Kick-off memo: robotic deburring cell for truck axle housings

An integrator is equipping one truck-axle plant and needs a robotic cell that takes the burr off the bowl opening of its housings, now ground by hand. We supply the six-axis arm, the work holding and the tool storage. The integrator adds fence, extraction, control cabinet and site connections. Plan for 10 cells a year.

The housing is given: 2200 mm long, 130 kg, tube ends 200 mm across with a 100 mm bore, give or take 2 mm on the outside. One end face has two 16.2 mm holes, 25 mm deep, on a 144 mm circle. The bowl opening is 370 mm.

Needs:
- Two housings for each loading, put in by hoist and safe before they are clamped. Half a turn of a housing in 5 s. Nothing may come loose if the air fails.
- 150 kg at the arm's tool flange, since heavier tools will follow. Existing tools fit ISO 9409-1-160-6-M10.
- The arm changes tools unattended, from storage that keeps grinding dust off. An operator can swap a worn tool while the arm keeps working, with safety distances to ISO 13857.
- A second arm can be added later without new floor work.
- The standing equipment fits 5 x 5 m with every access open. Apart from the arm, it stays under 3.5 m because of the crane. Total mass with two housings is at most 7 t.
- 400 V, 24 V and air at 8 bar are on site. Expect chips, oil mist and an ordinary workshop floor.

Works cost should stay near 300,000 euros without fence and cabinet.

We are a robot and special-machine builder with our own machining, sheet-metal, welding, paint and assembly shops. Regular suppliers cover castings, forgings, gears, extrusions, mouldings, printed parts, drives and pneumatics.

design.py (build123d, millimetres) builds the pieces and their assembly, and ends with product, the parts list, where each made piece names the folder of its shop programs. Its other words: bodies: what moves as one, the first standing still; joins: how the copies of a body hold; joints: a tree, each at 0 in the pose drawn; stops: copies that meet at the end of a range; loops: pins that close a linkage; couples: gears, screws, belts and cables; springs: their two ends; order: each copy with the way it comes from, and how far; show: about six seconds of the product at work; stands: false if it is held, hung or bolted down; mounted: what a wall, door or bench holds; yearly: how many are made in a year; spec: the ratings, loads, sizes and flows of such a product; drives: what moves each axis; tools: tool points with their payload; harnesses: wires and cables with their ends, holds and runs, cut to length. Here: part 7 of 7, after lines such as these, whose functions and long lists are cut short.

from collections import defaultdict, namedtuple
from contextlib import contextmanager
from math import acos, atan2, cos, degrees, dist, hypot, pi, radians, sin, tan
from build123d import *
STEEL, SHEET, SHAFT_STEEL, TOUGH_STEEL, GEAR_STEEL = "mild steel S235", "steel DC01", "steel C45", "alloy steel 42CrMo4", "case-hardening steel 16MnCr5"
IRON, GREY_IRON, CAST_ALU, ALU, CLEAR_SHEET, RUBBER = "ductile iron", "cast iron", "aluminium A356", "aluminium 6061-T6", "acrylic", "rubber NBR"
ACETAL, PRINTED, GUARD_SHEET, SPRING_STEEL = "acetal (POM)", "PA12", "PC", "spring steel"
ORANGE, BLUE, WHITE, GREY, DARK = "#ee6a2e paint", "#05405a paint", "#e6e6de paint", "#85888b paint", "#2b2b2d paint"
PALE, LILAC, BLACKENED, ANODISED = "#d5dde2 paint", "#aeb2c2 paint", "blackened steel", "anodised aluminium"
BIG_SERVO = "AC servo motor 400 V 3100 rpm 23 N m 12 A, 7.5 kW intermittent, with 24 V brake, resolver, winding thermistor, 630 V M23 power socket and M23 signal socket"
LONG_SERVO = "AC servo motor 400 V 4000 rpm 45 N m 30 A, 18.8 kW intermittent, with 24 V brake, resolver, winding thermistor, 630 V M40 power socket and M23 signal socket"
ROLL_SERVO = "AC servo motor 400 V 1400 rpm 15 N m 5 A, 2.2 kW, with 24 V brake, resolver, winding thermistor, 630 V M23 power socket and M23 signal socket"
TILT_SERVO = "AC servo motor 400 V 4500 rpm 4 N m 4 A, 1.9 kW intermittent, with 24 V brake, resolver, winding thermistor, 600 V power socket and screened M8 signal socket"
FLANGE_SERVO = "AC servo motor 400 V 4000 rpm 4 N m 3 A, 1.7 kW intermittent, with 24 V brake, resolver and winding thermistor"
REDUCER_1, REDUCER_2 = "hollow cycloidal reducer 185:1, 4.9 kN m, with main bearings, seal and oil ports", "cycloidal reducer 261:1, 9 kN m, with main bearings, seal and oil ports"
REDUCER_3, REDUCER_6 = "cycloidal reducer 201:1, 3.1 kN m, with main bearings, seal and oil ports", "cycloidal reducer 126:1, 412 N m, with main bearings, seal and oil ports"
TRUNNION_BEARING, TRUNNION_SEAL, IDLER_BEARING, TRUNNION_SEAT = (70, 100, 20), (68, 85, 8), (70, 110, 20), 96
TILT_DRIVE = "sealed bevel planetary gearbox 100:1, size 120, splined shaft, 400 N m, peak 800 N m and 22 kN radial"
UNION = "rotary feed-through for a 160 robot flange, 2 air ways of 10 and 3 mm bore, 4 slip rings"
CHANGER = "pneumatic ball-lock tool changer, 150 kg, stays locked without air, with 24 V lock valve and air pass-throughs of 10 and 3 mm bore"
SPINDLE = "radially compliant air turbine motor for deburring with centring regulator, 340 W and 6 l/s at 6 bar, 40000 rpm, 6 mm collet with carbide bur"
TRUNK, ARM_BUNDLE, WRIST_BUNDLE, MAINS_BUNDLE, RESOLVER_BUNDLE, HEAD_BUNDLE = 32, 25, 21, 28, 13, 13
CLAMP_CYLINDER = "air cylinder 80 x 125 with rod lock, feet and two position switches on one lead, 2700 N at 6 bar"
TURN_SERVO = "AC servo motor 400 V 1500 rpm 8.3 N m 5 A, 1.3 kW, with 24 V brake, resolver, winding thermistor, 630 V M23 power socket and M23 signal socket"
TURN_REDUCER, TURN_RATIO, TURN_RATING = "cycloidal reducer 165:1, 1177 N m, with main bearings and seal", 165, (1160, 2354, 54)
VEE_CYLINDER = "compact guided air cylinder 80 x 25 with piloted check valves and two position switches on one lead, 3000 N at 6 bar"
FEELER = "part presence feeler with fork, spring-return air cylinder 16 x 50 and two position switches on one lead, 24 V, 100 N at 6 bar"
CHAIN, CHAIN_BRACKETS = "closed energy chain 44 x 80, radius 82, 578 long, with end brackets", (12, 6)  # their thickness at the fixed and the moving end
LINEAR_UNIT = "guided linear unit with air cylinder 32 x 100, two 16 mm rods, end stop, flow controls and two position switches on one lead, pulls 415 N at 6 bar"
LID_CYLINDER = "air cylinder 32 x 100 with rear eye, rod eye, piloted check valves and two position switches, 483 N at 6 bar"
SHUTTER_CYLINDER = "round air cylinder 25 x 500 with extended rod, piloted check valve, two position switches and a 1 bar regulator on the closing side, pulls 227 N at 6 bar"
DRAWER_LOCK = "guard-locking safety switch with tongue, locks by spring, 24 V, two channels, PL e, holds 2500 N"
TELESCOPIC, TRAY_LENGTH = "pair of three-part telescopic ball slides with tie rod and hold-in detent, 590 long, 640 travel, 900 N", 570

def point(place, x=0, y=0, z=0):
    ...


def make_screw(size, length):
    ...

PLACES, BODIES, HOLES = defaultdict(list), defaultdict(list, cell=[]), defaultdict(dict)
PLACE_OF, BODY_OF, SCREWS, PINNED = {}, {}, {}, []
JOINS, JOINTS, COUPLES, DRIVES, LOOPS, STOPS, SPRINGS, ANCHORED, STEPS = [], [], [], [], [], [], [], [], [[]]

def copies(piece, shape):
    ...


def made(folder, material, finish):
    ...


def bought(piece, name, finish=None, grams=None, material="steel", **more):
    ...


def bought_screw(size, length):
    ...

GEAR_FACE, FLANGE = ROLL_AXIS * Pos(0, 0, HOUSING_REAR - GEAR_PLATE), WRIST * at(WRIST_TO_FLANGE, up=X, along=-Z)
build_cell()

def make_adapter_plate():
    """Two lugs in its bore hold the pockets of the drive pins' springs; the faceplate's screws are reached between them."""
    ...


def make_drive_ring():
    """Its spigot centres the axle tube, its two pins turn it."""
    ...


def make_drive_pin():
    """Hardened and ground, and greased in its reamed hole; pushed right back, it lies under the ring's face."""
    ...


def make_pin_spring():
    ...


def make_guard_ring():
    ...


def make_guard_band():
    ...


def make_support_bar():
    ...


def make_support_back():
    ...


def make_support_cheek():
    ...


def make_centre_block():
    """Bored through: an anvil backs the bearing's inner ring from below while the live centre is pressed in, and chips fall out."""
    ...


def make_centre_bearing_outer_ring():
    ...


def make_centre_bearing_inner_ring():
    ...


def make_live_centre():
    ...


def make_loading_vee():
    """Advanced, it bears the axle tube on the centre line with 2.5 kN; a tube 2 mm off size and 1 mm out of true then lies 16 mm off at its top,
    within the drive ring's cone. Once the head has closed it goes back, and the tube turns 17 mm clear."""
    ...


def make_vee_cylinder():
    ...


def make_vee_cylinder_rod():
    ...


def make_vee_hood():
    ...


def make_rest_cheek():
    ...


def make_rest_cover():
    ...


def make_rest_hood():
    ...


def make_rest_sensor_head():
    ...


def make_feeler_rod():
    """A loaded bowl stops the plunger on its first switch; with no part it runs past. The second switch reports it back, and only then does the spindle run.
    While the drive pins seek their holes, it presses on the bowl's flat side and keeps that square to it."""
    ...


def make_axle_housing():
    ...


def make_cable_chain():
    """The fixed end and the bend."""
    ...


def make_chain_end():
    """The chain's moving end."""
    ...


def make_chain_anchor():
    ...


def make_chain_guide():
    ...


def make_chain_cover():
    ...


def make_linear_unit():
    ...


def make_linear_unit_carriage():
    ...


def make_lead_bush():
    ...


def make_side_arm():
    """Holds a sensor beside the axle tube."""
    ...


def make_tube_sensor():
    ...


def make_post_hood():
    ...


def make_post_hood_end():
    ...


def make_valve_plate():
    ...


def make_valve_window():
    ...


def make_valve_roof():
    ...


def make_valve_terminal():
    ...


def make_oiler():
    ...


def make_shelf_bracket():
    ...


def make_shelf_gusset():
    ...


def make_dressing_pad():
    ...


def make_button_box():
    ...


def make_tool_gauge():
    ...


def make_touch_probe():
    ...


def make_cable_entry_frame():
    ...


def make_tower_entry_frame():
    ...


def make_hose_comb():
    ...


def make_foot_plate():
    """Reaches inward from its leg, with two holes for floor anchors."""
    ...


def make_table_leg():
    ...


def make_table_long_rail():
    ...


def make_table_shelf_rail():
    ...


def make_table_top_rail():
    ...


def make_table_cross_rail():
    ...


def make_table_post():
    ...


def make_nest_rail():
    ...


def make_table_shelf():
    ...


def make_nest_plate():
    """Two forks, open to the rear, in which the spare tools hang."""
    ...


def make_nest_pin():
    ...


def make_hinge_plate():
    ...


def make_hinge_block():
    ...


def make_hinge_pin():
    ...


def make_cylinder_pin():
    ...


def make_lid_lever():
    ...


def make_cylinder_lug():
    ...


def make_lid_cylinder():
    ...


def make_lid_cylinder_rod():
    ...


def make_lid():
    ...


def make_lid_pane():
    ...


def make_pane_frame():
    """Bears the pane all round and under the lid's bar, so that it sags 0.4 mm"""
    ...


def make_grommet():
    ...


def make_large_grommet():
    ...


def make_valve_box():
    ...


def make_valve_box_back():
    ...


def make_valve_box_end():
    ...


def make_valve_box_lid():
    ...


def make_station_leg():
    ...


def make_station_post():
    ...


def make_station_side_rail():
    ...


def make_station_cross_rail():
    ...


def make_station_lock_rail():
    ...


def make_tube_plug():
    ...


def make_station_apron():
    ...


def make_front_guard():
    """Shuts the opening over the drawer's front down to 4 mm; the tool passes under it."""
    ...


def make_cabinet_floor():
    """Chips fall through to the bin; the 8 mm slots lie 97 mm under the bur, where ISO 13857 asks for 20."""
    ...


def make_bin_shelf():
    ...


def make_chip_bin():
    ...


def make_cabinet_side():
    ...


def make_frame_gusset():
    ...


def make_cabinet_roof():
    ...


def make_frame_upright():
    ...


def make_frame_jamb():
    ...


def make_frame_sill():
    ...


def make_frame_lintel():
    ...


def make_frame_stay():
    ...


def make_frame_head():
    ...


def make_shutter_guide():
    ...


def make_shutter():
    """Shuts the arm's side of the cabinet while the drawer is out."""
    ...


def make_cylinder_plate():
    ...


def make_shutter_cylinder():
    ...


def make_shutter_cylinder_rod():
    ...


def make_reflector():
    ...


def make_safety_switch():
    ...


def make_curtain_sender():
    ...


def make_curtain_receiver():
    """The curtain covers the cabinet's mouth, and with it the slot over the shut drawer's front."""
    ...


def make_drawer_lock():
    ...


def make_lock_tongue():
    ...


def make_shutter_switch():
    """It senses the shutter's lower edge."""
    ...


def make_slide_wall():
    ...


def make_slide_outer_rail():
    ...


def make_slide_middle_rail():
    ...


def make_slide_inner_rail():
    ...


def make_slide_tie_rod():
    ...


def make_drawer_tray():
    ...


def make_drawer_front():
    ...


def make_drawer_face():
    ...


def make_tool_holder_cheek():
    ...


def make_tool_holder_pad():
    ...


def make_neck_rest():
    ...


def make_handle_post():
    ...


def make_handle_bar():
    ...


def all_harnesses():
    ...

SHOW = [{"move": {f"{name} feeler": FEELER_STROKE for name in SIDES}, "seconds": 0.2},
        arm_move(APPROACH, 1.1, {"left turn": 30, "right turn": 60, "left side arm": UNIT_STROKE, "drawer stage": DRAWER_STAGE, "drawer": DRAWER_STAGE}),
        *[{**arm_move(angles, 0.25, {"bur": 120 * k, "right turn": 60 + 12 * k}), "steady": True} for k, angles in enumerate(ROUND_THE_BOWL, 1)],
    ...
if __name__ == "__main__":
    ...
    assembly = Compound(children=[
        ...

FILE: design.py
        *copies("Adapter plate", make_adapter_plate()),  # Adapter plate
        *copies("Drive ring", make_drive_ring()),  # Drive ring
        *copies("Drive pin", make_drive_pin()),  # Drive pin
        *copies("Pin spring", make_pin_spring()),  # Pin spring
        *copies("Guard ring", make_guard_ring()),  # Guard ring
        *copies("Guard band", make_guard_band()),  # Guard band
        *copies("Support bar", make_support_bar()),  # Support bar
        *copies("Support back", make_support_back()),  # Support back
        *copies("Support cheek", make_support_cheek()),  # Support cheek
        *copies("Centre block", make_centre_block()),  # Centre block
        *copies("Centre bearing outer ring", make_centre_bearing_outer_ring()),  # Centre bearing outer ring
        *copies("Centre bearing inner ring", make_centre_bearing_inner_ring()),  # Centre bearing inner ring
        *copies("Live centre", make_live_centre()),  # Live centre
        *copies("Loading vee", make_loading_vee()),  # Loading vee
        *copies("Vee cylinder", make_vee_cylinder()),  # Vee cylinder
        *copies("Vee cylinder rod", make_vee_cylinder_rod()),  # Vee cylinder rod
        *copies("Vee hood", make_vee_hood()),  # Vee hood
        *copies("Rest cheek", make_rest_cheek()),  # Rest cheek
        *copies("Rest cover", make_rest_cover()),  # Rest cover
        *copies("Rest hood", make_rest_hood()),  # Rest hood
        *copies("Rest sensor head", make_rest_sensor_head()),  # Rest sensor head
        *copies("Feeler rod", make_feeler_rod()),  # Feeler rod
        *copies("Axle housing", make_axle_housing()),  # Axle housing
        *copies("Cable chain", make_cable_chain()),  # Cable chain
        *copies("Chain end", make_chain_end()),  # Chain end
        *copies("Chain anchor", make_chain_anchor()),  # Chain anchor
        *copies("Chain guide", make_chain_guide()),  # Chain guide
        *copies("Chain cover", make_chain_cover()),  # Chain cover
        *copies("Linear unit", make_linear_unit()),  # Linear unit
        *copies("Linear unit carriage", make_linear_unit_carriage()),  # Linear unit carriage
        *copies("Lead bush", make_lead_bush()),  # Lead bush
        *copies("Side arm", make_side_arm()),  # Side arm
        *copies("Tube sensor", make_tube_sensor()),  # Tube sensor
        *copies("Post hood", make_post_hood()),  # Post hood
        *copies("Post hood end", make_post_hood_end()),  # Post hood end
        *copies("Valve plate", make_valve_plate()),  # Valve plate
        *copies("Valve window", make_valve_window()),  # Valve window
        *copies("Valve roof", make_valve_roof()),  # Valve roof
        *copies("Valve terminal", make_valve_terminal()),  # Valve terminal
        *copies("Oiler", make_oiler()),  # Oiler
        *copies("Shelf bracket", make_shelf_bracket()),  # Shelf bracket
        *copies("Shelf gusset", make_shelf_gusset()),  # Shelf gusset
        *copies("Dressing pad", make_dressing_pad()),  # Dressing pad
        *copies("Button box", make_button_box()),  # Button box
        *copies("Tool gauge", make_tool_gauge()),  # Tool gauge
        *copies("Touch probe", make_touch_probe()),  # Touch probe
        *copies("Cable entry frame", make_cable_entry_frame()),  # Cable entry frame
        *copies("Tower entry frame", make_tower_entry_frame()),  # Tower entry frame
        *copies("Hose comb", make_hose_comb()),  # Hose comb
        *copies("Foot plate", make_foot_plate()),  # Foot plate
        *copies("Table leg", make_table_leg()),  # Table leg
        *copies("Table long rail", make_table_long_rail()),  # Table long rail
        *copies("Table shelf rail", make_table_shelf_rail()),  # Table shelf rail
        *copies("Table top rail", make_table_top_rail()),  # Table top rail
        *copies("Table cross rail", make_table_cross_rail()),  # Table cross rail
        *copies("Table post", make_table_post()),  # Table post
        *copies("Nest rail", make_nest_rail()),  # Nest rail
        *copies("Table shelf", make_table_shelf()),  # Table shelf
        *copies("Nest plate", make_nest_plate()),  # Nest plate
        *copies("Nest pin", make_nest_pin()),  # Nest pin
        *copies("Hinge plate", make_hinge_plate()),  # Hinge plate
        *copies("Hinge block", make_hinge_block()),  # Hinge block
        *copies("Hinge pin", make_hinge_pin()),  # Hinge pin
        *copies("Cylinder pin", make_cylinder_pin()),  # Cylinder pin
        *copies("Lid lever", make_lid_lever()),  # Lid lever
        *copies("Cylinder lug", make_cylinder_lug()),  # Cylinder lug
        *copies("Lid cylinder", make_lid_cylinder()),  # Lid cylinder
        *copies("Lid cylinder rod", make_lid_cylinder_rod()),  # Lid cylinder rod
        *copies("Lid", make_lid()),  # Lid
        *copies("Lid pane", make_lid_pane()),  # Lid pane
        *copies("Pane frame", make_pane_frame()),  # Pane frame
        *copies("Grommet", make_grommet()),  # Grommet
        *copies("Large grommet", make_large_grommet()),  # Large grommet
        *copies("Valve box", make_valve_box()),  # Valve box
        *copies("Valve box back", make_valve_box_back()),  # Valve box back
        *copies("Valve box end", make_valve_box_end()),  # Valve box end
        *copies("Valve box lid", make_valve_box_lid()),  # Valve box lid
        *copies("Station leg", make_station_leg()),  # Station leg
        *copies("Station post", make_station_post()),  # Station post
        *copies("Station side rail", make_station_side_rail()),  # Station side rail
        *copies("Station cross rail", make_station_cross_rail()),  # Station cross rail
        *copies("Station lock rail", make_station_lock_rail()),  # Station lock rail
        *copies("Tube plug", make_tube_plug()),  # Tube plug
        *copies("Station apron", make_station_apron()),  # Station apron
        *copies("Front guard", make_front_guard()),  # Front guard
        *copies("Cabinet floor", make_cabinet_floor()),  # Cabinet floor
        *copies("Bin shelf", make_bin_shelf()),  # Bin shelf
        *copies("Chip bin", make_chip_bin()),  # Chip bin
        *copies("Cabinet side", make_cabinet_side()),  # Cabinet side
        *copies("Frame gusset", make_frame_gusset()),  # Frame gusset
        *copies("Cabinet roof", make_cabinet_roof()),  # Cabinet roof
        *copies("Frame upright", make_frame_upright()),  # Frame upright
        *copies("Frame jamb", make_frame_jamb()),  # Frame jamb
        *copies("Frame sill", make_frame_sill()),  # Frame sill
        *copies("Frame lintel", make_frame_lintel()),  # Frame lintel
        *copies("Frame stay", make_frame_stay()),  # Frame stay
        *copies("Frame head", make_frame_head()),  # Frame head
        *copies("Shutter guide", make_shutter_guide()),  # Shutter guide
        *copies("Shutter", make_shutter()),  # Shutter
        *copies("Cylinder plate", make_cylinder_plate()),  # Cylinder plate
        *copies("Shutter cylinder", make_shutter_cylinder()),  # Shutter cylinder
        *copies("Shutter cylinder rod", make_shutter_cylinder_rod()),  # Shutter cylinder rod
        *copies("Reflector", make_reflector()),  # Reflector
        *copies("Safety switch", make_safety_switch()),  # Safety switch
        *copies("Curtain sender", make_curtain_sender()),  # Curtain sender
        *copies("Curtain receiver", make_curtain_receiver()),  # Curtain receiver
        *copies("Drawer lock", make_drawer_lock()),  # Drawer lock
        *copies("Lock tongue", make_lock_tongue()),  # Lock tongue
        *copies("Shutter switch", make_shutter_switch()),  # Shutter switch
        *copies("Slide wall", make_slide_wall()),  # Slide wall
        *copies("Slide outer rail", make_slide_outer_rail()),  # Slide outer rail
        *copies("Slide middle rail", make_slide_middle_rail()),  # Slide middle rail
        *copies("Slide inner rail", make_slide_inner_rail()),  # Slide inner rail
        *copies("Slide tie rod", make_slide_tie_rod()),  # Slide tie rod
        *copies("Drawer tray", make_drawer_tray()),  # Drawer tray
        *copies("Drawer front", make_drawer_front()),  # Drawer front
        *copies("Drawer face", make_drawer_face()),  # Drawer face
        *copies("Tool holder cheek", make_tool_holder_cheek()),  # Tool holder cheek
        *copies("Tool holder pad", make_tool_holder_pad()),  # Tool holder pad
        *copies("Neck rest", make_neck_rest()),  # Neck rest
        *copies("Handle post", make_handle_post()),  # Handle post
        *copies("Handle bar", make_handle_bar()),  # Handle bar
        *copies("Screw M3x8", make_screw(3, 8)),  # Screw M3x8
        *copies("Screw M3x12", make_screw(3, 12)),  # Screw M3x12
        *copies("Screw M4x6", make_screw(4, 6)),  # Screw M4x6
        *copies("Screw M4x8", make_screw(4, 8)),  # Screw M4x8
        *copies("Screw M4x10", make_screw(4, 10)),  # Screw M4x10
        *copies("Screw M4x12", make_screw(4, 12)),  # Screw M4x12
        *copies("Screw M4x16", make_screw(4, 16)),  # Screw M4x16
        *copies("Screw M4x20", make_screw(4, 20)),  # Screw M4x20
        *copies("Screw M4x30", make_screw(4, 30)),  # Screw M4x30
        *copies("Screw M5x8", make_screw(5, 8)),  # Screw M5x8
        *copies("Screw M5x10", make_screw(5, 10)),  # Screw M5x10
        *copies("Screw M5x12", make_screw(5, 12)),  # Screw M5x12
        *copies("Screw M5x16", make_screw(5, 16)),  # Screw M5x16
        *copies("Screw M5x20", make_screw(5, 20)),  # Screw M5x20
        *copies("Screw M5x25", make_screw(5, 25)),  # Screw M5x25
        *copies("Screw M5x35", make_screw(5, 35)),  # Screw M5x35
        *copies("Screw M5x60", make_screw(5, 60)),  # Screw M5x60
        *copies("Screw M6x8", make_screw(6, 8)),  # Screw M6x8
        *copies("Screw M6x10", make_screw(6, 10)),  # Screw M6x10
        *copies("Screw M6x12", make_screw(6, 12)),  # Screw M6x12
        *copies("Screw M6x16", make_screw(6, 16)),  # Screw M6x16
        *copies("Screw M6x20", make_screw(6, 20)),  # Screw M6x20
        *copies("Screw M6x25", make_screw(6, 25)),  # Screw M6x25
        *copies("Screw M6x30", make_screw(6, 30)),  # Screw M6x30
        *copies("Screw M6x35", make_screw(6, 35)),  # Screw M6x35
        *copies("Screw M6x50", make_screw(6, 50)),  # Screw M6x50
        *copies("Screw M6x60", make_screw(6, 60)),  # Screw M6x60
        *copies("Screw M8x10", make_screw(8, 10)),  # Screw M8x10
        *copies("Screw M8x16", make_screw(8, 16)),  # Screw M8x16
        *copies("Screw M8x20", make_screw(8, 20)),  # Screw M8x20
        *copies("Screw M8x25", make_screw(8, 25)),  # Screw M8x25
        *copies("Screw M8x30", make_screw(8, 30)),  # Screw M8x30
        *copies("Screw M8x40", make_screw(8, 40)),  # Screw M8x40
        *copies("Screw M8x60", make_screw(8, 60)),  # Screw M8x60
        *copies("Screw M8x70", make_screw(8, 70)),  # Screw M8x70
        *copies("Screw M8x100", make_screw(8, 100)),  # Screw M8x100
        *copies("Screw M10x16", make_screw(10, 16)),  # Screw M10x16
        *copies("Screw M10x25", make_screw(10, 25)),  # Screw M10x25
        *copies("Screw M10x30", make_screw(10, 30)),  # Screw M10x30
        *copies("Screw M10x35", make_screw(10, 35)),  # Screw M10x35
        *copies("Screw M10x40", make_screw(10, 40)),  # Screw M10x40
        *copies("Screw M10x45", make_screw(10, 45)),  # Screw M10x45
        *copies("Screw M10x50", make_screw(10, 50)),  # Screw M10x50
        *copies("Screw M10x55", make_screw(10, 55)),  # Screw M10x55
        *copies("Screw M10x70", make_screw(10, 70)),  # Screw M10x70
        *copies("Screw M10x100", make_screw(10, 100)),  # Screw M10x100
        *copies("Screw M12x30", make_screw(12, 30)),  # Screw M12x30
        *copies("Screw M12x35", make_screw(12, 35)),  # Screw M12x35
        *copies("Screw M12x40", make_screw(12, 40)),  # Screw M12x40
        *copies("Screw M12x45", make_screw(12, 45)),  # Screw M12x45
        *copies("Screw M12x50", make_screw(12, 50)),  # Screw M12x50
        *copies("Screw M12x70", make_screw(12, 70)),  # Screw M12x70
        *copies("Screw M12x90", make_screw(12, 90)),  # Screw M12x90
        *copies("Screw M12x110", make_screw(12, 110)),  # Screw M12x110
        *copies("Screw M16x60", make_screw(16, 60)),  # Screw M16x60
        *copies("Screw M20x40", make_screw(20, 40)),  # Screw M20x40
        *copies("Screw M20x60", make_screw(20, 60)),  # Screw M20x60
        *copies("Screw M24x90", make_screw(24, 90)),  # Screw M24x90
    ])

product = {
    "name": "Robotic deburring cell for axle housings",
    "yearly": 10,
    "pieces": {
        "Big motor": bought("Big motor", BIG_SERVO, ORANGE, 19000),
        "Big motor rotor": bought("Big motor rotor", BIG_SERVO, "steel", 6500),
        "Long motor": bought("Long motor", LONG_SERVO, ORANGE, 23000),
        "Long motor rotor": bought("Long motor rotor", LONG_SERVO, "steel", 10000),
        "Roll motor": bought("Roll motor", ROLL_SERVO, ORANGE, 10000),
        "Roll motor rotor": bought("Roll motor rotor", ROLL_SERVO, "steel", 3200),
        "Tilt motor": bought("Tilt motor", TILT_SERVO, DARK, 3600),
        "Tilt motor rotor": bought("Tilt motor rotor", TILT_SERVO, "steel", 1100),
        "Flange motor": bought("Flange motor", FLANGE_SERVO, DARK, 3600),
        "Flange motor rotor": bought("Flange motor rotor", FLANGE_SERVO, "steel", 1100),
        "Reducer 1 case": bought("Reducer 1 case", REDUCER_1, ORANGE, 55000),
        "Reducer 1 carrier": bought("Reducer 1 carrier", REDUCER_1, "steel", 75000),
        "Reducer 1 input gear": bought("Reducer 1 input gear", REDUCER_1, "steel", 650),
        "Reducer 2 case": bought("Reducer 2 case", REDUCER_2, ORANGE, 50000),
        "Reducer 2 carrier": bought("Reducer 2 carrier", REDUCER_2, "steel", 74000),
        "Reducer 2 input gear": bought("Reducer 2 input gear", REDUCER_2, "steel", 750),
        "Reducer 3 case": bought("Reducer 3 case", REDUCER_3, ORANGE, 13000),
        "Reducer 3 carrier": bought("Reducer 3 carrier", REDUCER_3, "steel", 22000),
        "Reducer 3 input gear": bought("Reducer 3 input gear", REDUCER_3, "steel", 650),
        "Reducer 6 case": bought("Reducer 6 case", REDUCER_6, ORANGE, 3000),
        "Reducer 6 carrier": bought("Reducer 6 carrier", REDUCER_6, "steel", 3300),
        "Reducer 6 input gear": bought("Reducer 6 input gear", REDUCER_6, "steel", 90),
        "Base": made("base", IRON, ORANGE),
        "Connector plate": made("connector_plate", STEEL, ORANGE),
        "Board tray": made("board_tray", SHEET, ORANGE),
        "Box floor": made("box_floor", SHEET, ORANGE),
        "Box entry frame": bought("Box entry frame", "split cable entry frame with two pierced inserts, IP54", "black plastic", 110, "PA6"),
        "Hatch cover": made("hatch_cover", SHEET, ORANGE),
        "Brake keypad": bought("Brake keypad", "sealed keypad, 7 momentary keys on one common, 24 V, IP67, with gasket and rear socket", "black plastic", 90, "PBT-GF30"),
        "Key guard": made("key_guard", STEEL, ORANGE),
        "Hatch gasket": made("hatch_gasket", RUBBER, "black rubber"),
        "Power socket": bought("Power socket", "heavy-duty modular panel socket 500 V, 6 poles 40 A and 24 poles 16 A", GREY, 320, "aluminium"),
        "Panel socket": bought("Panel socket", "M23 flange socket, 17 poles", "nickel", 70, "brass"),
        "Air inlet": bought("Air inlet", "flanged bulkhead air coupling G3/8, high flow, 7.8 mm bore", "nickel", 60, "brass"),
        "Brake release board": made("brake_release_board", "FR4", "green"),
        "Measuring board": bought("Measuring board", "resolver measuring unit, 6 channels with thermistor inputs on screened M8 sockets, 24 V, with back-up battery", "green plastic", 260, "FR4"),
        "Board spacer": bought("Board spacer", "spacer sleeve 3.4 x 7 x 7", "white plastic", 1, "PA6"),
        "Earth terminal": bought("Earth terminal", "earthing terminal, 2.5 to 16 mm2, with serrated foot", "brass", 40, "brass"),
        "Rivet nut M4": bought("Rivet nut M4", "knurled blind rivet nut M4, flush head", "zinc steel", 1.3),
        "Rivet nut M5": bought("Rivet nut M5", "knurled blind rivet nut M5, flush head", "zinc steel", 2),
        "Rivet nut M6": bought("Rivet nut M6", "knurled blind rivet nut M6, flush head", "zinc steel", 4),
        "Turning frame": made("turning_frame", IRON, ORANGE),
        "Stop pin": made("stop_pin", TOUGH_STEEL, ORANGE),
        "Centre tube": made("centre_tube", SHAFT_STEEL, "steel"),
        "Deck liner": made("deck_liner", ACETAL, "black plastic"),
        "Deck cap": bought("Deck cap", "rubber end cap for 134 mm, pierced and slit for the trunk", "black rubber", 48, "rubber NBR"),
        "Centre seal": bought("Centre seal", "rotary shaft seal 110 x 130 x 12, type A, nbr", "black rubber", 70, "rubber NBR"),
        "Cable guard": made("cable_guard", STEEL, ORANGE),
        "Cable arm": made("cable_arm", STEEL, ORANGE),
        "Lower arm": made("lower_arm", IRON, ORANGE),
        "Hub cover": made("hub_cover", SHEET, ORANGE),
        "Limit block": made("limit_block", STEEL, ORANGE),
        "Limit pad": bought("Limit pad", "polyurethane buffer pad 50 x 40 x 15, 90 Shore A", "black rubber", 36, "TPU"),
        "Limit pin": made("limit_pin", TOUGH_STEEL, ORANGE),
        "Limit buffer": bought("Limit buffer", "polyurethane buffer sleeve 43.5 x 55 x 28, 90 Shore A", "#ee6a2e plastic", 26, "TPU"),
        "Elbow housing": made("elbow_housing", IRON, ORANGE),
        "Front bearing outer ring": bought("Front bearing outer ring", "taper roller bearing 32926, 130 x 180 x 32", "ground steel", 900),
        "Front bearing inner ring": bought("Front bearing inner ring", "taper roller bearing 32926, 130 x 180 x 32", "ground steel", 1500),
        "Rear bearing outer ring": bought("Rear bearing outer ring", "taper roller bearing 32924, 120 x 165 x 29", "ground steel", 700),
        "Rear bearing inner ring": bought("Rear bearing inner ring", "taper roller bearing 32924, 120 x 165 x 29", "ground steel", 1100),
        "Layshaft bearing outer ring": bought("Layshaft bearing outer ring", "cylindrical roller bearing NJ 204 E, 20 x 47 x 14, 22 kN static", "ground steel", 55),
        "Layshaft bearing inner ring": bought("Layshaft bearing inner ring", "cylindrical roller bearing NJ 204 E, 20 x 47 x 14, 22 kN static", "ground steel", 55),
        "Front seal": bought("Front seal", "rotary shaft seal 150 x 180 x 15, type A, nbr", "black rubber", 140, "rubber NBR"),
        "Rear seal": bought("Rear seal", "rotary shaft seal 70 x 90 x 10, type A, nbr", "black rubber", 35, "rubber NBR"),
        "Forearm shim": bought("Forearm shim", "laminated peel shim 120 x 138 x 1", "steel", 28),
        "Layshaft shim": bought("Layshaft shim", "laminated peel shim 20 x 28 x 1", "steel", 2),
        "Oil plug": bought("Oil plug", "socket screw plug M12 with bonded sealing ring", "zinc steel", 14, threads=[{"male": True, "d": 12, "pitch": 1.75, "from": [0, 0, 0], "to": [0, 0, -12]}]),
        "Forearm tube": made("forearm_tube", SHAFT_STEEL, ORANGE),
        "Gear plate": made("gear_plate", ALU, ORANGE),
        "Gear cover": made("gear_cover", CAST_ALU, ORANGE),
        "Gear case dowel": bought("Gear case dowel", "ISO2338 10x30"),
        "Motor pinion": made("motor_pinion", GEAR_STEEL, "steel"),
        "Pinion pin": bought("Pinion pin", "ISO2338 5x28"),
        "Layshaft": made("layshaft", GEAR_STEEL, "steel"),
        "Layshaft key": bought("Layshaft key", "parallel key DIN 6885 A 8 x 7 x 18", "steel", 7),
        "Layshaft wheel": made("layshaft_wheel", GEAR_STEEL, "steel"),
        "Tube gear": made("tube_gear", GEAR_STEEL, "steel"),
        "Tube liner": made("tube_liner", ACETAL, "black plastic"),
        "Wrist housing": made("wrist_housing", CAST_ALU, ORANGE),
        "Wrist cover": made("wrist_cover", CAST_ALU, ORANGE),
        "Cover dowel": bought("Cover dowel", "ISO2338 8x16"),
        "Outlet cover": made("outlet_cover", CAST_ALU, ORANGE),
        "Wrist outlet": bought("Wrist outlet", "angled panel feed-through block, 2 push-in air ways of 10 and 3 mm bore, the wide one with a four-way inlet, 4-pole M12", "nickel", 130, "aluminium"),
        "Trunnion bearing outer ring": bought("Trunnion bearing outer ring", "taper roller bearing 32914, 70 x 100 x 20", "ground steel", 190),
        "Trunnion bearing inner ring": bought("Trunnion bearing inner ring", "taper roller bearing 32914, 70 x 100 x 20", "ground steel", 300),
        "Idler bearing outer ring": bought("Idler bearing outer ring", "cylindrical roller bearing NUP 1014, 70 x 110 x 20", "ground steel", 300),
        "Idler bearing inner ring": bought("Idler bearing inner ring", "cylindrical roller bearing NUP 1014, 70 x 110 x 20", "ground steel", 400),
        "Gear trunnion": made("gear_trunnion", GEAR_STEEL, "steel"),
        "Cable trunnion": made("cable_trunnion", SHAFT_STEEL, "steel"),
        "Idler": made("idler", GEAR_STEEL, "steel"),
        "Trunnion dowel": bought("Trunnion dowel", "hardened dowel pin DIN 6325 14 m6 x 32", "ground steel", 38),
        "Trunnion shim": bought("Trunnion shim", "laminated peel shim 70 x 80 x 1", "steel", 9),
        "Trunnion seal": bought("Trunnion seal", "rotary shaft seal {} x {} x {}, type A, nbr".format(*TRUNNION_SEAL), "black rubber", 26, "rubber NBR"),
        "Idler stud": made("idler_stud", SHAFT_STEEL, "steel"),
        "Idler cap": made("idler_cap", STEEL, BLACKENED),
        "Idler ring": made("idler_ring", STEEL, BLACKENED),
        "Tilt pinion": made("tilt_pinion", GEAR_STEEL, "steel"),
        "Pinion cap": made("pinion_cap", STEEL, BLACKENED),
        "Motor plate": made("motor_plate", STEEL, BLACKENED),
        "Tilt gearbox": bought("Tilt gearbox", TILT_DRIVE, DARK, 9500),
        "Tilt gearbox shaft": bought("Tilt gearbox shaft", TILT_DRIVE, "steel", 1500),
        "Tilt gearbox input gear": bought("Tilt gearbox input gear", TILT_DRIVE, "steel", 70),
        "Tilt housing": made("tilt_housing", IRON, ORANGE),
        "Tilt cover": made("tilt_cover", SHEET, ORANGE),
        "Tool flange": made("tool_flange", SHAFT_STEEL, "zinc steel"),
        "Flange dowel": bought("Flange dowel", "ISO2338 10x20"),
        "Air panel": made("air_panel", STEEL, BLUE),
        "Air tray": made("air_tray", SHEET, BLUE),
        "Air tray bottom": made("air_tray_bottom", SHEET, BLUE),
        "Precision regulator": bought("Precision regulator", "precision air regulator G1/4, 0.1 to 8 bar", "aluminium", 420, "aluminium"),
        "Filter regulator": bought("Filter regulator", "filter regulator G1/2, 5 um, with gauge and shut-off valve", "aluminium", 850, "aluminium"),
        "Bus module": bought("Bus module", "field bus I/O module, 8 x M12, 24 V", "grey plastic", 350, "PA6"),
        "Line filter": bought("Line filter", "in-line air filter G3/8 with unions and push-in elbows", "brass", 380, "brass"),
        "Spindle valve": bought("Spindle valve", "3/2 solenoid air valve G3/8, 24 V, normally shut, with silencer", "aluminium", 260, "aluminium"),
        "Hose plate": made("hose_plate", STEEL, BLUE),
        "Hose bracket": made("hose_bracket", STEEL, BLUE),
        "Hose guide": bought("Hose guide", "ball joint holder for a 48 mm hose package", "black plastic", 520, "PA6"),
        "Hose rail": made("hose_rail", ALU, ANODISED),
        "Rail clamp": bought("Rail clamp", "pipe clamp DIN 3015, 28 mm", "black plastic", 60, "PP"),

        "Union rotor": bought("Union rotor", UNION, BLUE, 3200, "aluminium"),
        "Union stator": bought("Union stator", UNION, "aluminium", 700, "aluminium"),
        "Torque stay": made("torque_stay", STEEL, ORANGE),
        "Stay sleeve": bought("Stay sleeve", "spacer sleeve 8.4 x 14 x 30", "zinc steel", 23),
        "Force sensor": bought("Force sensor", "six-axis force sensor, 2.5 kN, 400 N m", GREY, 4500, "aluminium"),
        "Changer adapter": made("changer_adapter", ALU, BLUE),
        "Tool dowel": bought("Tool dowel", "ISO2338 8x16"),
        "Changer master": bought("Changer master", CHANGER, "#55575a paint", 3800, "aluminium"),
        "Changer tool plate": bought("Changer tool plate", CHANGER, "aluminium", 2000, "aluminium"),
        "Parking plate": made("parking_plate", ALU, DARK),
        "Tool foot": made("tool_foot", ALU, BLUE),
        "Tool blade": made("tool_blade", ALU, BLUE),
        "Deburring spindle": bought("Deburring spindle", SPINDLE, BLUE, 1100, "aluminium"),
        "Spindle rotor": bought("Spindle rotor", SPINDLE, "steel", 150),
        "Camera bracket": made("camera_bracket", STEEL, LILAC),
        "Locating camera": bought("Locating camera", "smart camera with lens tube, 24 V", "#48484c paint", 600, "aluminium"),
        "Trunk clamp": bought("Trunk clamp", f"split cable clamp DIN 3015, {TRUNK} mm, with spacer", "black plastic", 55, "PP"),
        "Arm clamp": bought("Arm clamp", f"split cable clamp DIN 3015, {ARM_BUNDLE} mm, with spacer", "black plastic", 58, "PP"),
        "Wrist clamp": bought("Wrist clamp", f"split cable clamp DIN 3015, {WRIST_BUNDLE} mm, with spacer", "black plastic", 60, "PP"),
        "Clamp bridge": made("clamp_bridge", STEEL, "zinc steel"),
        "Lead drum": made("lead_drum", PRINTED, "black plastic"),
        "Lead clamp": bought("Lead clamp", "split cable clamp, 7 mm", "black plastic", 8, "PP"),
        "Plug bracket": made("plug_bracket", SHEET, "zinc steel"),
        "Cable gland": bought("Cable gland", f"split flanged cable gland, {ARM_BUNDLE} mm", "black plastic", 40, "PA6"),
        "Elbow cable arm": made("elbow_cable_arm", STEEL, ORANGE),
        "Beam web": made("beam_web", STEEL, WHITE),
        "Beam bulkhead": made("beam_bulkhead", STEEL, WHITE),
        "Beam top": made("beam_top", STEEL, WHITE),
        "Beam foot": made("beam_foot", STEEL, WHITE),
        "Foot gusset": made("foot_gusset", STEEL, WHITE),
        "Side beam": made("side_beam", STEEL, PALE),
        "Left side beam": made("left_side_beam", STEEL, PALE),
        "Side beam bulkhead": made("side_beam_bulkhead", STEEL, WHITE),
        "Anchor plate": made("anchor_plate", STEEL, WHITE),
        "Anchor tube": made("anchor_tube", STEEL, WHITE),
        "Deck plate": made("deck_plate", STEEL, PALE),
        "Cross deck": made("cross_deck", STEEL, PALE),
        "Duct lid": made("duct_lid", SHEET, LILAC),
        "Pedestal foot": made("pedestal_foot", STEEL, "#bcc4c6 paint"),
        "Pedestal tube": made("pedestal_tube", STEEL, "#bcc4c6 paint"),
        "Pedestal rib": made("pedestal_rib", STEEL, "#bcc4c6 paint"),
        "Pedestal head": made("pedestal_head", STEEL, "#bcc4c6 paint"),
        "Pedestal pad": made("pedestal_pad", STEEL, "#bcc4c6 paint"),
        "Guide sleeve": bought("Guide sleeve", "hardened locating sleeve 25 x 35 x 18", "ground steel", 66),
        "Foot washer": bought("Foot washer", "hardened plain washer 25 x 44 x 4", "zinc steel", 32),
        "Tower flange": made("tower_flange", STEEL, WHITE),
        "Tower front": made("tower_front", STEEL, WHITE),
        "Tower back": made("tower_back", STEEL, WHITE),
        "Manhole cover": made("manhole_cover", SHEET, WHITE),
        "Tower baffle": made("tower_baffle", STEEL, WHITE),
        "Tie comb": made("tie_comb", SHEET, WHITE),
        "Column side": made("column_side", STEEL, WHITE),
        "Wing top": made("wing_top", STEEL, WHITE),
        "Wing end": made("wing_end", STEEL, WHITE),
        "Wing cover": made("wing_cover", SHEET, PALE),
        "Wing toe": made("wing_toe", STEEL, WHITE),
        "Flank plate": made("flank_plate", STEEL, WHITE),
        "Centre strip": made("centre_strip", SHEET, "#d2d1cb paint"),
        "Flank cover": made("flank_cover", SHEET, BLUE),
        "Flank cover end": made("flank_cover_end", SHEET, BLUE),
        "Apex cap": made("apex_cap", SHEET, BLUE),
        "Apex gable": made("apex_gable", SHEET, BLUE),
        "Cap clip": made("cap_clip", SHEET, "zinc steel"),
        "Profile rail": bought("Profile rail", "profile rail 35, 600 long, holes every 80", "ground steel", 3750),
        "Runner block": bought("Runner block", "slimline ball runner block 35, 49.5 kN", "steel", 1200),
        "Clamp cylinder": bought("Clamp cylinder", CLAMP_CYLINDER, ANODISED, 5600, "aluminium"),
        "Clamp cylinder rod": bought("Clamp cylinder rod", CLAMP_CYLINDER, "chrome", 1800),
        "Saddle": made("saddle", STEEL, BLUE),
        "Saddle riser": made("saddle_riser", STEEL, BLUE),
        "Saddle top": made("saddle_top", STEEL, BLUE),
        "Head housing": made("head_housing", GREY_IRON, ORANGE),
        "Turn motor": bought("Turn motor", TURN_SERVO, DARK, 8000),
        "Turn motor rotor": bought("Turn motor rotor", TURN_SERVO, "steel", 2600),
        "Turn reducer case": bought("Turn reducer case", TURN_REDUCER, "#5a4a44 paint", 9000),
        "Turn reducer carrier": bought("Turn reducer carrier", TURN_REDUCER, "steel", 13000),
        "Turn reducer input gear": bought("Turn reducer input gear", TURN_REDUCER, "steel", 400),
        "Motor hood": made("motor_hood", SHEET, ORANGE),
        "Motor hood side": made("motor_hood_side", SHEET, ORANGE),
        "Hood plate": made("hood_plate", SHEET, ORANGE),
        "Lifting eye": bought("Lifting eye", "eye bolt DIN 580 M12", "#7fd0c4 paint", 180, threads=[{"male": True, "d": 12, "pitch": 1.75, "from": [0, 0, 0], "to": [0, 0, -20]}]),
        "Faceplate": made("faceplate", STEEL, GREY),
        "Adapter neck": made("adapter_neck", STEEL, GREY),
        "Adapter plate": made("adapter_plate", STEEL, GREY),
        "Drive ring": made("drive_ring", TOUGH_STEEL, BLACKENED),
        "Drive pin": made("drive_pin", TOUGH_STEEL, "steel"),
        "Pin spring": made("pin_spring", SPRING_STEEL, "steel"),
        "Guard ring": made("guard_ring", SHEET, BLUE),
        "Guard band": made("guard_band", SHEET, BLUE),
        "Support bar": made("support_bar", STEEL, WHITE),
        "Support back": made("support_back", STEEL, BLUE),
        "Support cheek": made("support_cheek", STEEL, BLUE),
        "Centre block": made("centre_block", STEEL, BLUE),
        "Centre bearing outer ring": bought("Centre bearing outer ring", "sealed double row taper roller bearing 40 x 80 x 45", "ground steel", 450),
        "Centre bearing inner ring": bought("Centre bearing inner ring", "sealed double row taper roller bearing 40 x 80 x 45", "ground steel", 500),
        "Live centre": made("live_centre", TOUGH_STEEL, BLACKENED),
        "Loading vee": made("loading_vee", STEEL, BLUE),
        "Vee cylinder": bought("Vee cylinder", VEE_CYLINDER, ANODISED, 4100, "aluminium"),
        "Vee cylinder rod": bought("Vee cylinder rod", VEE_CYLINDER, "zinc steel", 3400),
        "Vee hood": made("vee_hood", SHEET, WHITE),
        "Rest cheek": made("rest_cheek", STEEL, WHITE),
        "Rest cover": made("rest_cover", STEEL, WHITE),
        "Rest hood": made("rest_hood", SHEET, WHITE),
        "Rest sensor head": bought("Rest sensor head", FEELER, "#3a3a3e paint", 2400, "aluminium"),
        "Feeler rod": bought("Feeler rod", FEELER, BLACKENED, 60),
        "Axle housing": bought("Axle housing", "customer's banjo axle housing", "#a9a9a4 paint", 130000, prop=True),
        "Cable chain": bought("Cable chain", CHAIN, "#707074 plastic", 670, "PA6"),
        "Chain end": bought("Chain end", CHAIN, "#707074 plastic", 230, "PA6"),
        "Chain anchor": made("chain_anchor", SHEET, WHITE),
        "Chain guide": made("chain_guide", SHEET, WHITE),
        "Chain cover": made("chain_cover", SHEET, WHITE),
        "Linear unit": bought("Linear unit", LINEAR_UNIT, ANODISED, 3300, "aluminium"),
        "Linear unit carriage": bought("Linear unit carriage", LINEAR_UNIT, ANODISED, 1400, "aluminium"),
        "Lead bush": bought("Lead bush", "snap-in strain relief bush for a 23 mm hole in 10 mm plate, 4.7 mm cable", "black rubber", 9, "rubber NBR"),
        "Side arm": made("side_arm", ALU, WHITE),
        "Tube sensor": bought("Tube sensor", "laser distance sensor, 24 V", LILAC, 180, "aluminium"),
        "Post hood": made("post_hood", SHEET, WHITE),
        "Post hood end": made("post_hood_end", SHEET, WHITE),
        "Valve plate": made("valve_plate", SHEET, "#4a3c3c paint"),
        "Valve window": made("valve_window", CLEAR_SHEET, "clear"),
        "Valve roof": made("valve_roof", SHEET, WHITE),
        "Valve terminal": bought("Valve terminal", "valve terminal, 8 solenoid valves 24 V, with field bus node", "#9a969c paint", 2600, "aluminium"),
        "Oiler": bought("Oiler", "air-driven spray oiler for burs, 2 l, with drip tray", "#c3c3ce paint", 2100, "aluminium"),
        "Shelf bracket": made("shelf_bracket", SHEET, WHITE),
        "Shelf gusset": made("shelf_gusset", SHEET, WHITE),
        "Dressing pad": bought("Dressing pad", "abrasive dressing pad in a steel tray, 250 x 145", "#38363a paint", 1800),
        "Button box": bought("Button box", "control box with two lit push buttons, 24 V", BLUE, 380, "aluminium"),
        "Tool gauge": bought("Tool gauge", "forked light barrier for tool checks with swivel bracket, 24 V", "#9696a6 paint", 900, "aluminium"),
        "Touch probe": bought("Touch probe", "tool setting probe with stylus, 24 V", "#7a5650 paint", 450),
        "Cable entry frame": bought("Cable entry frame", "split cable entry frame with a pierced and a blind insert, IP54", "black plastic", 110, "PA6"),
        "Tower entry frame": bought("Tower entry frame", "split cable entry frame with four strain relief inserts, IP54", "black plastic", 120, "PA6"),
        "Hose comb": bought("Hose comb", "hose comb for four 8 mm air hoses", "black plastic", 25, "PA6"),
        "Foot plate": made("foot_plate", STEEL, WHITE),
        "Table leg": made("table_leg", STEEL, WHITE),
        "Table long rail": made("table_long_rail", STEEL, WHITE),
        "Table shelf rail": made("table_shelf_rail", STEEL, WHITE),
        "Table top rail": made("table_top_rail", STEEL, WHITE),
        "Table cross rail": made("table_cross_rail", STEEL, WHITE),
        "Table post": made("table_post", STEEL, WHITE),
        "Nest rail": made("nest_rail", STEEL, WHITE),
        "Table shelf": made("table_shelf", ALU, PALE),
        "Nest plate": made("nest_plate", ALU, DARK),
        "Nest pin": bought("Nest pin", "ISO2338 10x30"),
        "Hinge plate": made("hinge_plate", STEEL, BLACKENED),
        "Hinge block": made("hinge_block", GREY_IRON, DARK),
        "Hinge pin": made("hinge_pin", "stainless steel 303", "stainless steel"),
        "Cylinder pin": made("cylinder_pin", "stainless steel 303", "stainless steel"),
        "Lid lever": made("lid_lever", ALU, ANODISED),
        "Cylinder lug": made("cylinder_lug", STEEL, WHITE),
        "Lid cylinder": bought("Lid cylinder", LID_CYLINDER, ANODISED, 620, "aluminium"),
        "Lid cylinder rod": bought("Lid cylinder rod", LID_CYLINDER, "chrome", 240),
        "Lid": made("lid", ALU, "#dfe7ee paint"),
        "Lid pane": made("lid_pane", CLEAR_SHEET, "clear"),
        "Pane frame": made("pane_frame", ALU, ANODISED),
        "Grommet": bought("Grommet", "open grommet for a 30 mm hole in 2 mm sheet", "black rubber", 3, "rubber NBR"),
        "Large grommet": bought("Large grommet", "open grommet for a 56 mm hole in 2 mm sheet", "black rubber", 6, "rubber NBR"),
        "Valve box": made("valve_box", SHEET, WHITE),
        "Valve box back": made("valve_box_back", SHEET, WHITE),
        "Valve box end": made("valve_box_end", SHEET, WHITE),
        "Valve box lid": made("valve_box_lid", SHEET, "#e4e2cc paint"),
        "Station leg": made("station_leg", STEEL, WHITE),
        "Station post": made("station_post", STEEL, WHITE),
        "Station side rail": made("station_side_rail", STEEL, WHITE),
        "Station cross rail": made("station_cross_rail", STEEL, WHITE),
        "Station lock rail": made("station_lock_rail", STEEL, WHITE),
        "Tube plug": bought("Tube plug", "ribbed plug for square tube 50 x 3", "black plastic", 15, "HDPE"),
        "Station apron": made("station_apron", SHEET, WHITE),
        "Front guard": made("front_guard", GUARD_SHEET, "clear"),
        "Cabinet floor": made("cabinet_floor", SHEET, WHITE),
        "Bin shelf": made("bin_shelf", SHEET, WHITE),
        "Chip bin": bought("Chip bin", "stacking bin 560 x 300 x 320", "#b9b9c6 plastic", 1900, "PP"),
        "Cabinet side": made("cabinet_side", SHEET, WHITE),
        "Frame gusset": made("frame_gusset", STEEL, WHITE),
        "Cabinet roof": made("cabinet_roof", SHEET, WHITE),
        "Frame upright": made("frame_upright", STEEL, WHITE),
        "Frame jamb": made("frame_jamb", STEEL, WHITE),
        "Frame sill": made("frame_sill", STEEL, WHITE),
        "Frame lintel": made("frame_lintel", STEEL, WHITE),
        "Frame stay": made("frame_stay", STEEL, WHITE),
        "Frame head": made("frame_head", STEEL, WHITE),
        "Shutter guide": made("shutter_guide", "acetal (POM)", "black plastic"),
        "Shutter": made("shutter", "aluminium 5052-H32", LILAC),
        "Cylinder plate": made("cylinder_plate", STEEL, WHITE),
        "Shutter cylinder": bought("Shutter cylinder", SHUTTER_CYLINDER, "stainless steel", 620),
        "Shutter cylinder rod": bought("Shutter cylinder rod", SHUTTER_CYLINDER, "chrome", 740),
        "Reflector": bought("Reflector", "prism reflector 88 x 28", "red plastic", 20, "PMMA"),
        "Safety switch": bought("Safety switch", "reflex light barrier safety switch, 24 V, two channels", "#e6e020 plastic", 90, "PBT-GF30"),
        "Curtain sender": bought("Curtain sender", "safety light curtain, sender, type 4, 14 mm resolution, 450 long, 24 V", ANODISED, 420, "aluminium"),
        "Curtain receiver": bought("Curtain receiver", "safety light curtain, receiver, type 4, 14 mm resolution, 450 long, 24 V, two channels", ANODISED, 420, "aluminium"),
        "Drawer lock": bought("Drawer lock", DRAWER_LOCK, "grey plastic", 380, "PBT-GF30"),
        "Lock tongue": bought("Lock tongue", DRAWER_LOCK, "stainless steel", 55),
        "Shutter switch": bought("Shutter switch", "inductive safety switch, 24 V, two channels, PL e, 8 mm range", "black plastic", 90, "PBT-GF30"),
        "Slide wall": made("slide_wall", STEEL, WHITE),
        "Slide outer rail": bought("Slide outer rail", TELESCOPIC, "zinc steel", 1500),
        "Slide middle rail": bought("Slide middle rail", TELESCOPIC, "zinc steel", 900),
        "Slide inner rail": bought("Slide inner rail", TELESCOPIC, "zinc steel", 800),
        "Slide tie rod": bought("Slide tie rod", TELESCOPIC, "zinc steel", 180),
        "Drawer tray": made("drawer_tray", SHEET, "#c8c8d0 paint"),
        "Drawer front": made("drawer_front", SHEET, WHITE),
        "Drawer face": made("drawer_face", SHEET, WHITE),
        "Tool holder cheek": made("tool_holder_cheek", STEEL, WHITE),
        "Tool holder pad": made("tool_holder_pad", ACETAL, "black plastic"),
        "Neck rest": made("neck_rest", STEEL, WHITE),
        "Handle post": bought("Handle post", "handle end support for a 25 mm bar", "black plastic", 60, "PA6"),
        "Handle bar": made("handle_bar", ALU, ANODISED),
        **{name: bought_screw(*size) for name, size in SCREWS.items()},
    },
    "bodies": dict(BODIES),
    "joins": JOINS,
    "joints": JOINTS,
    "stops": STOPS,
    "loops": LOOPS,
    "couples": COUPLES,
    "springs": SPRINGS,
    "drives": DRIVES,
    "tools": [{"on": "Tool flange-1", "at": point(FLANGE), "payload_kg": 150}],  # union, sensor, changer and tool are a part of these 150 kg
    "order": STEPS[0],
    "stands": False,
    "mounted": ANCHORED,
    "harnesses": all_harnesses(),
    "show": SHOW,
    "spec": {"grams": 5500000, "volts": 400},
}
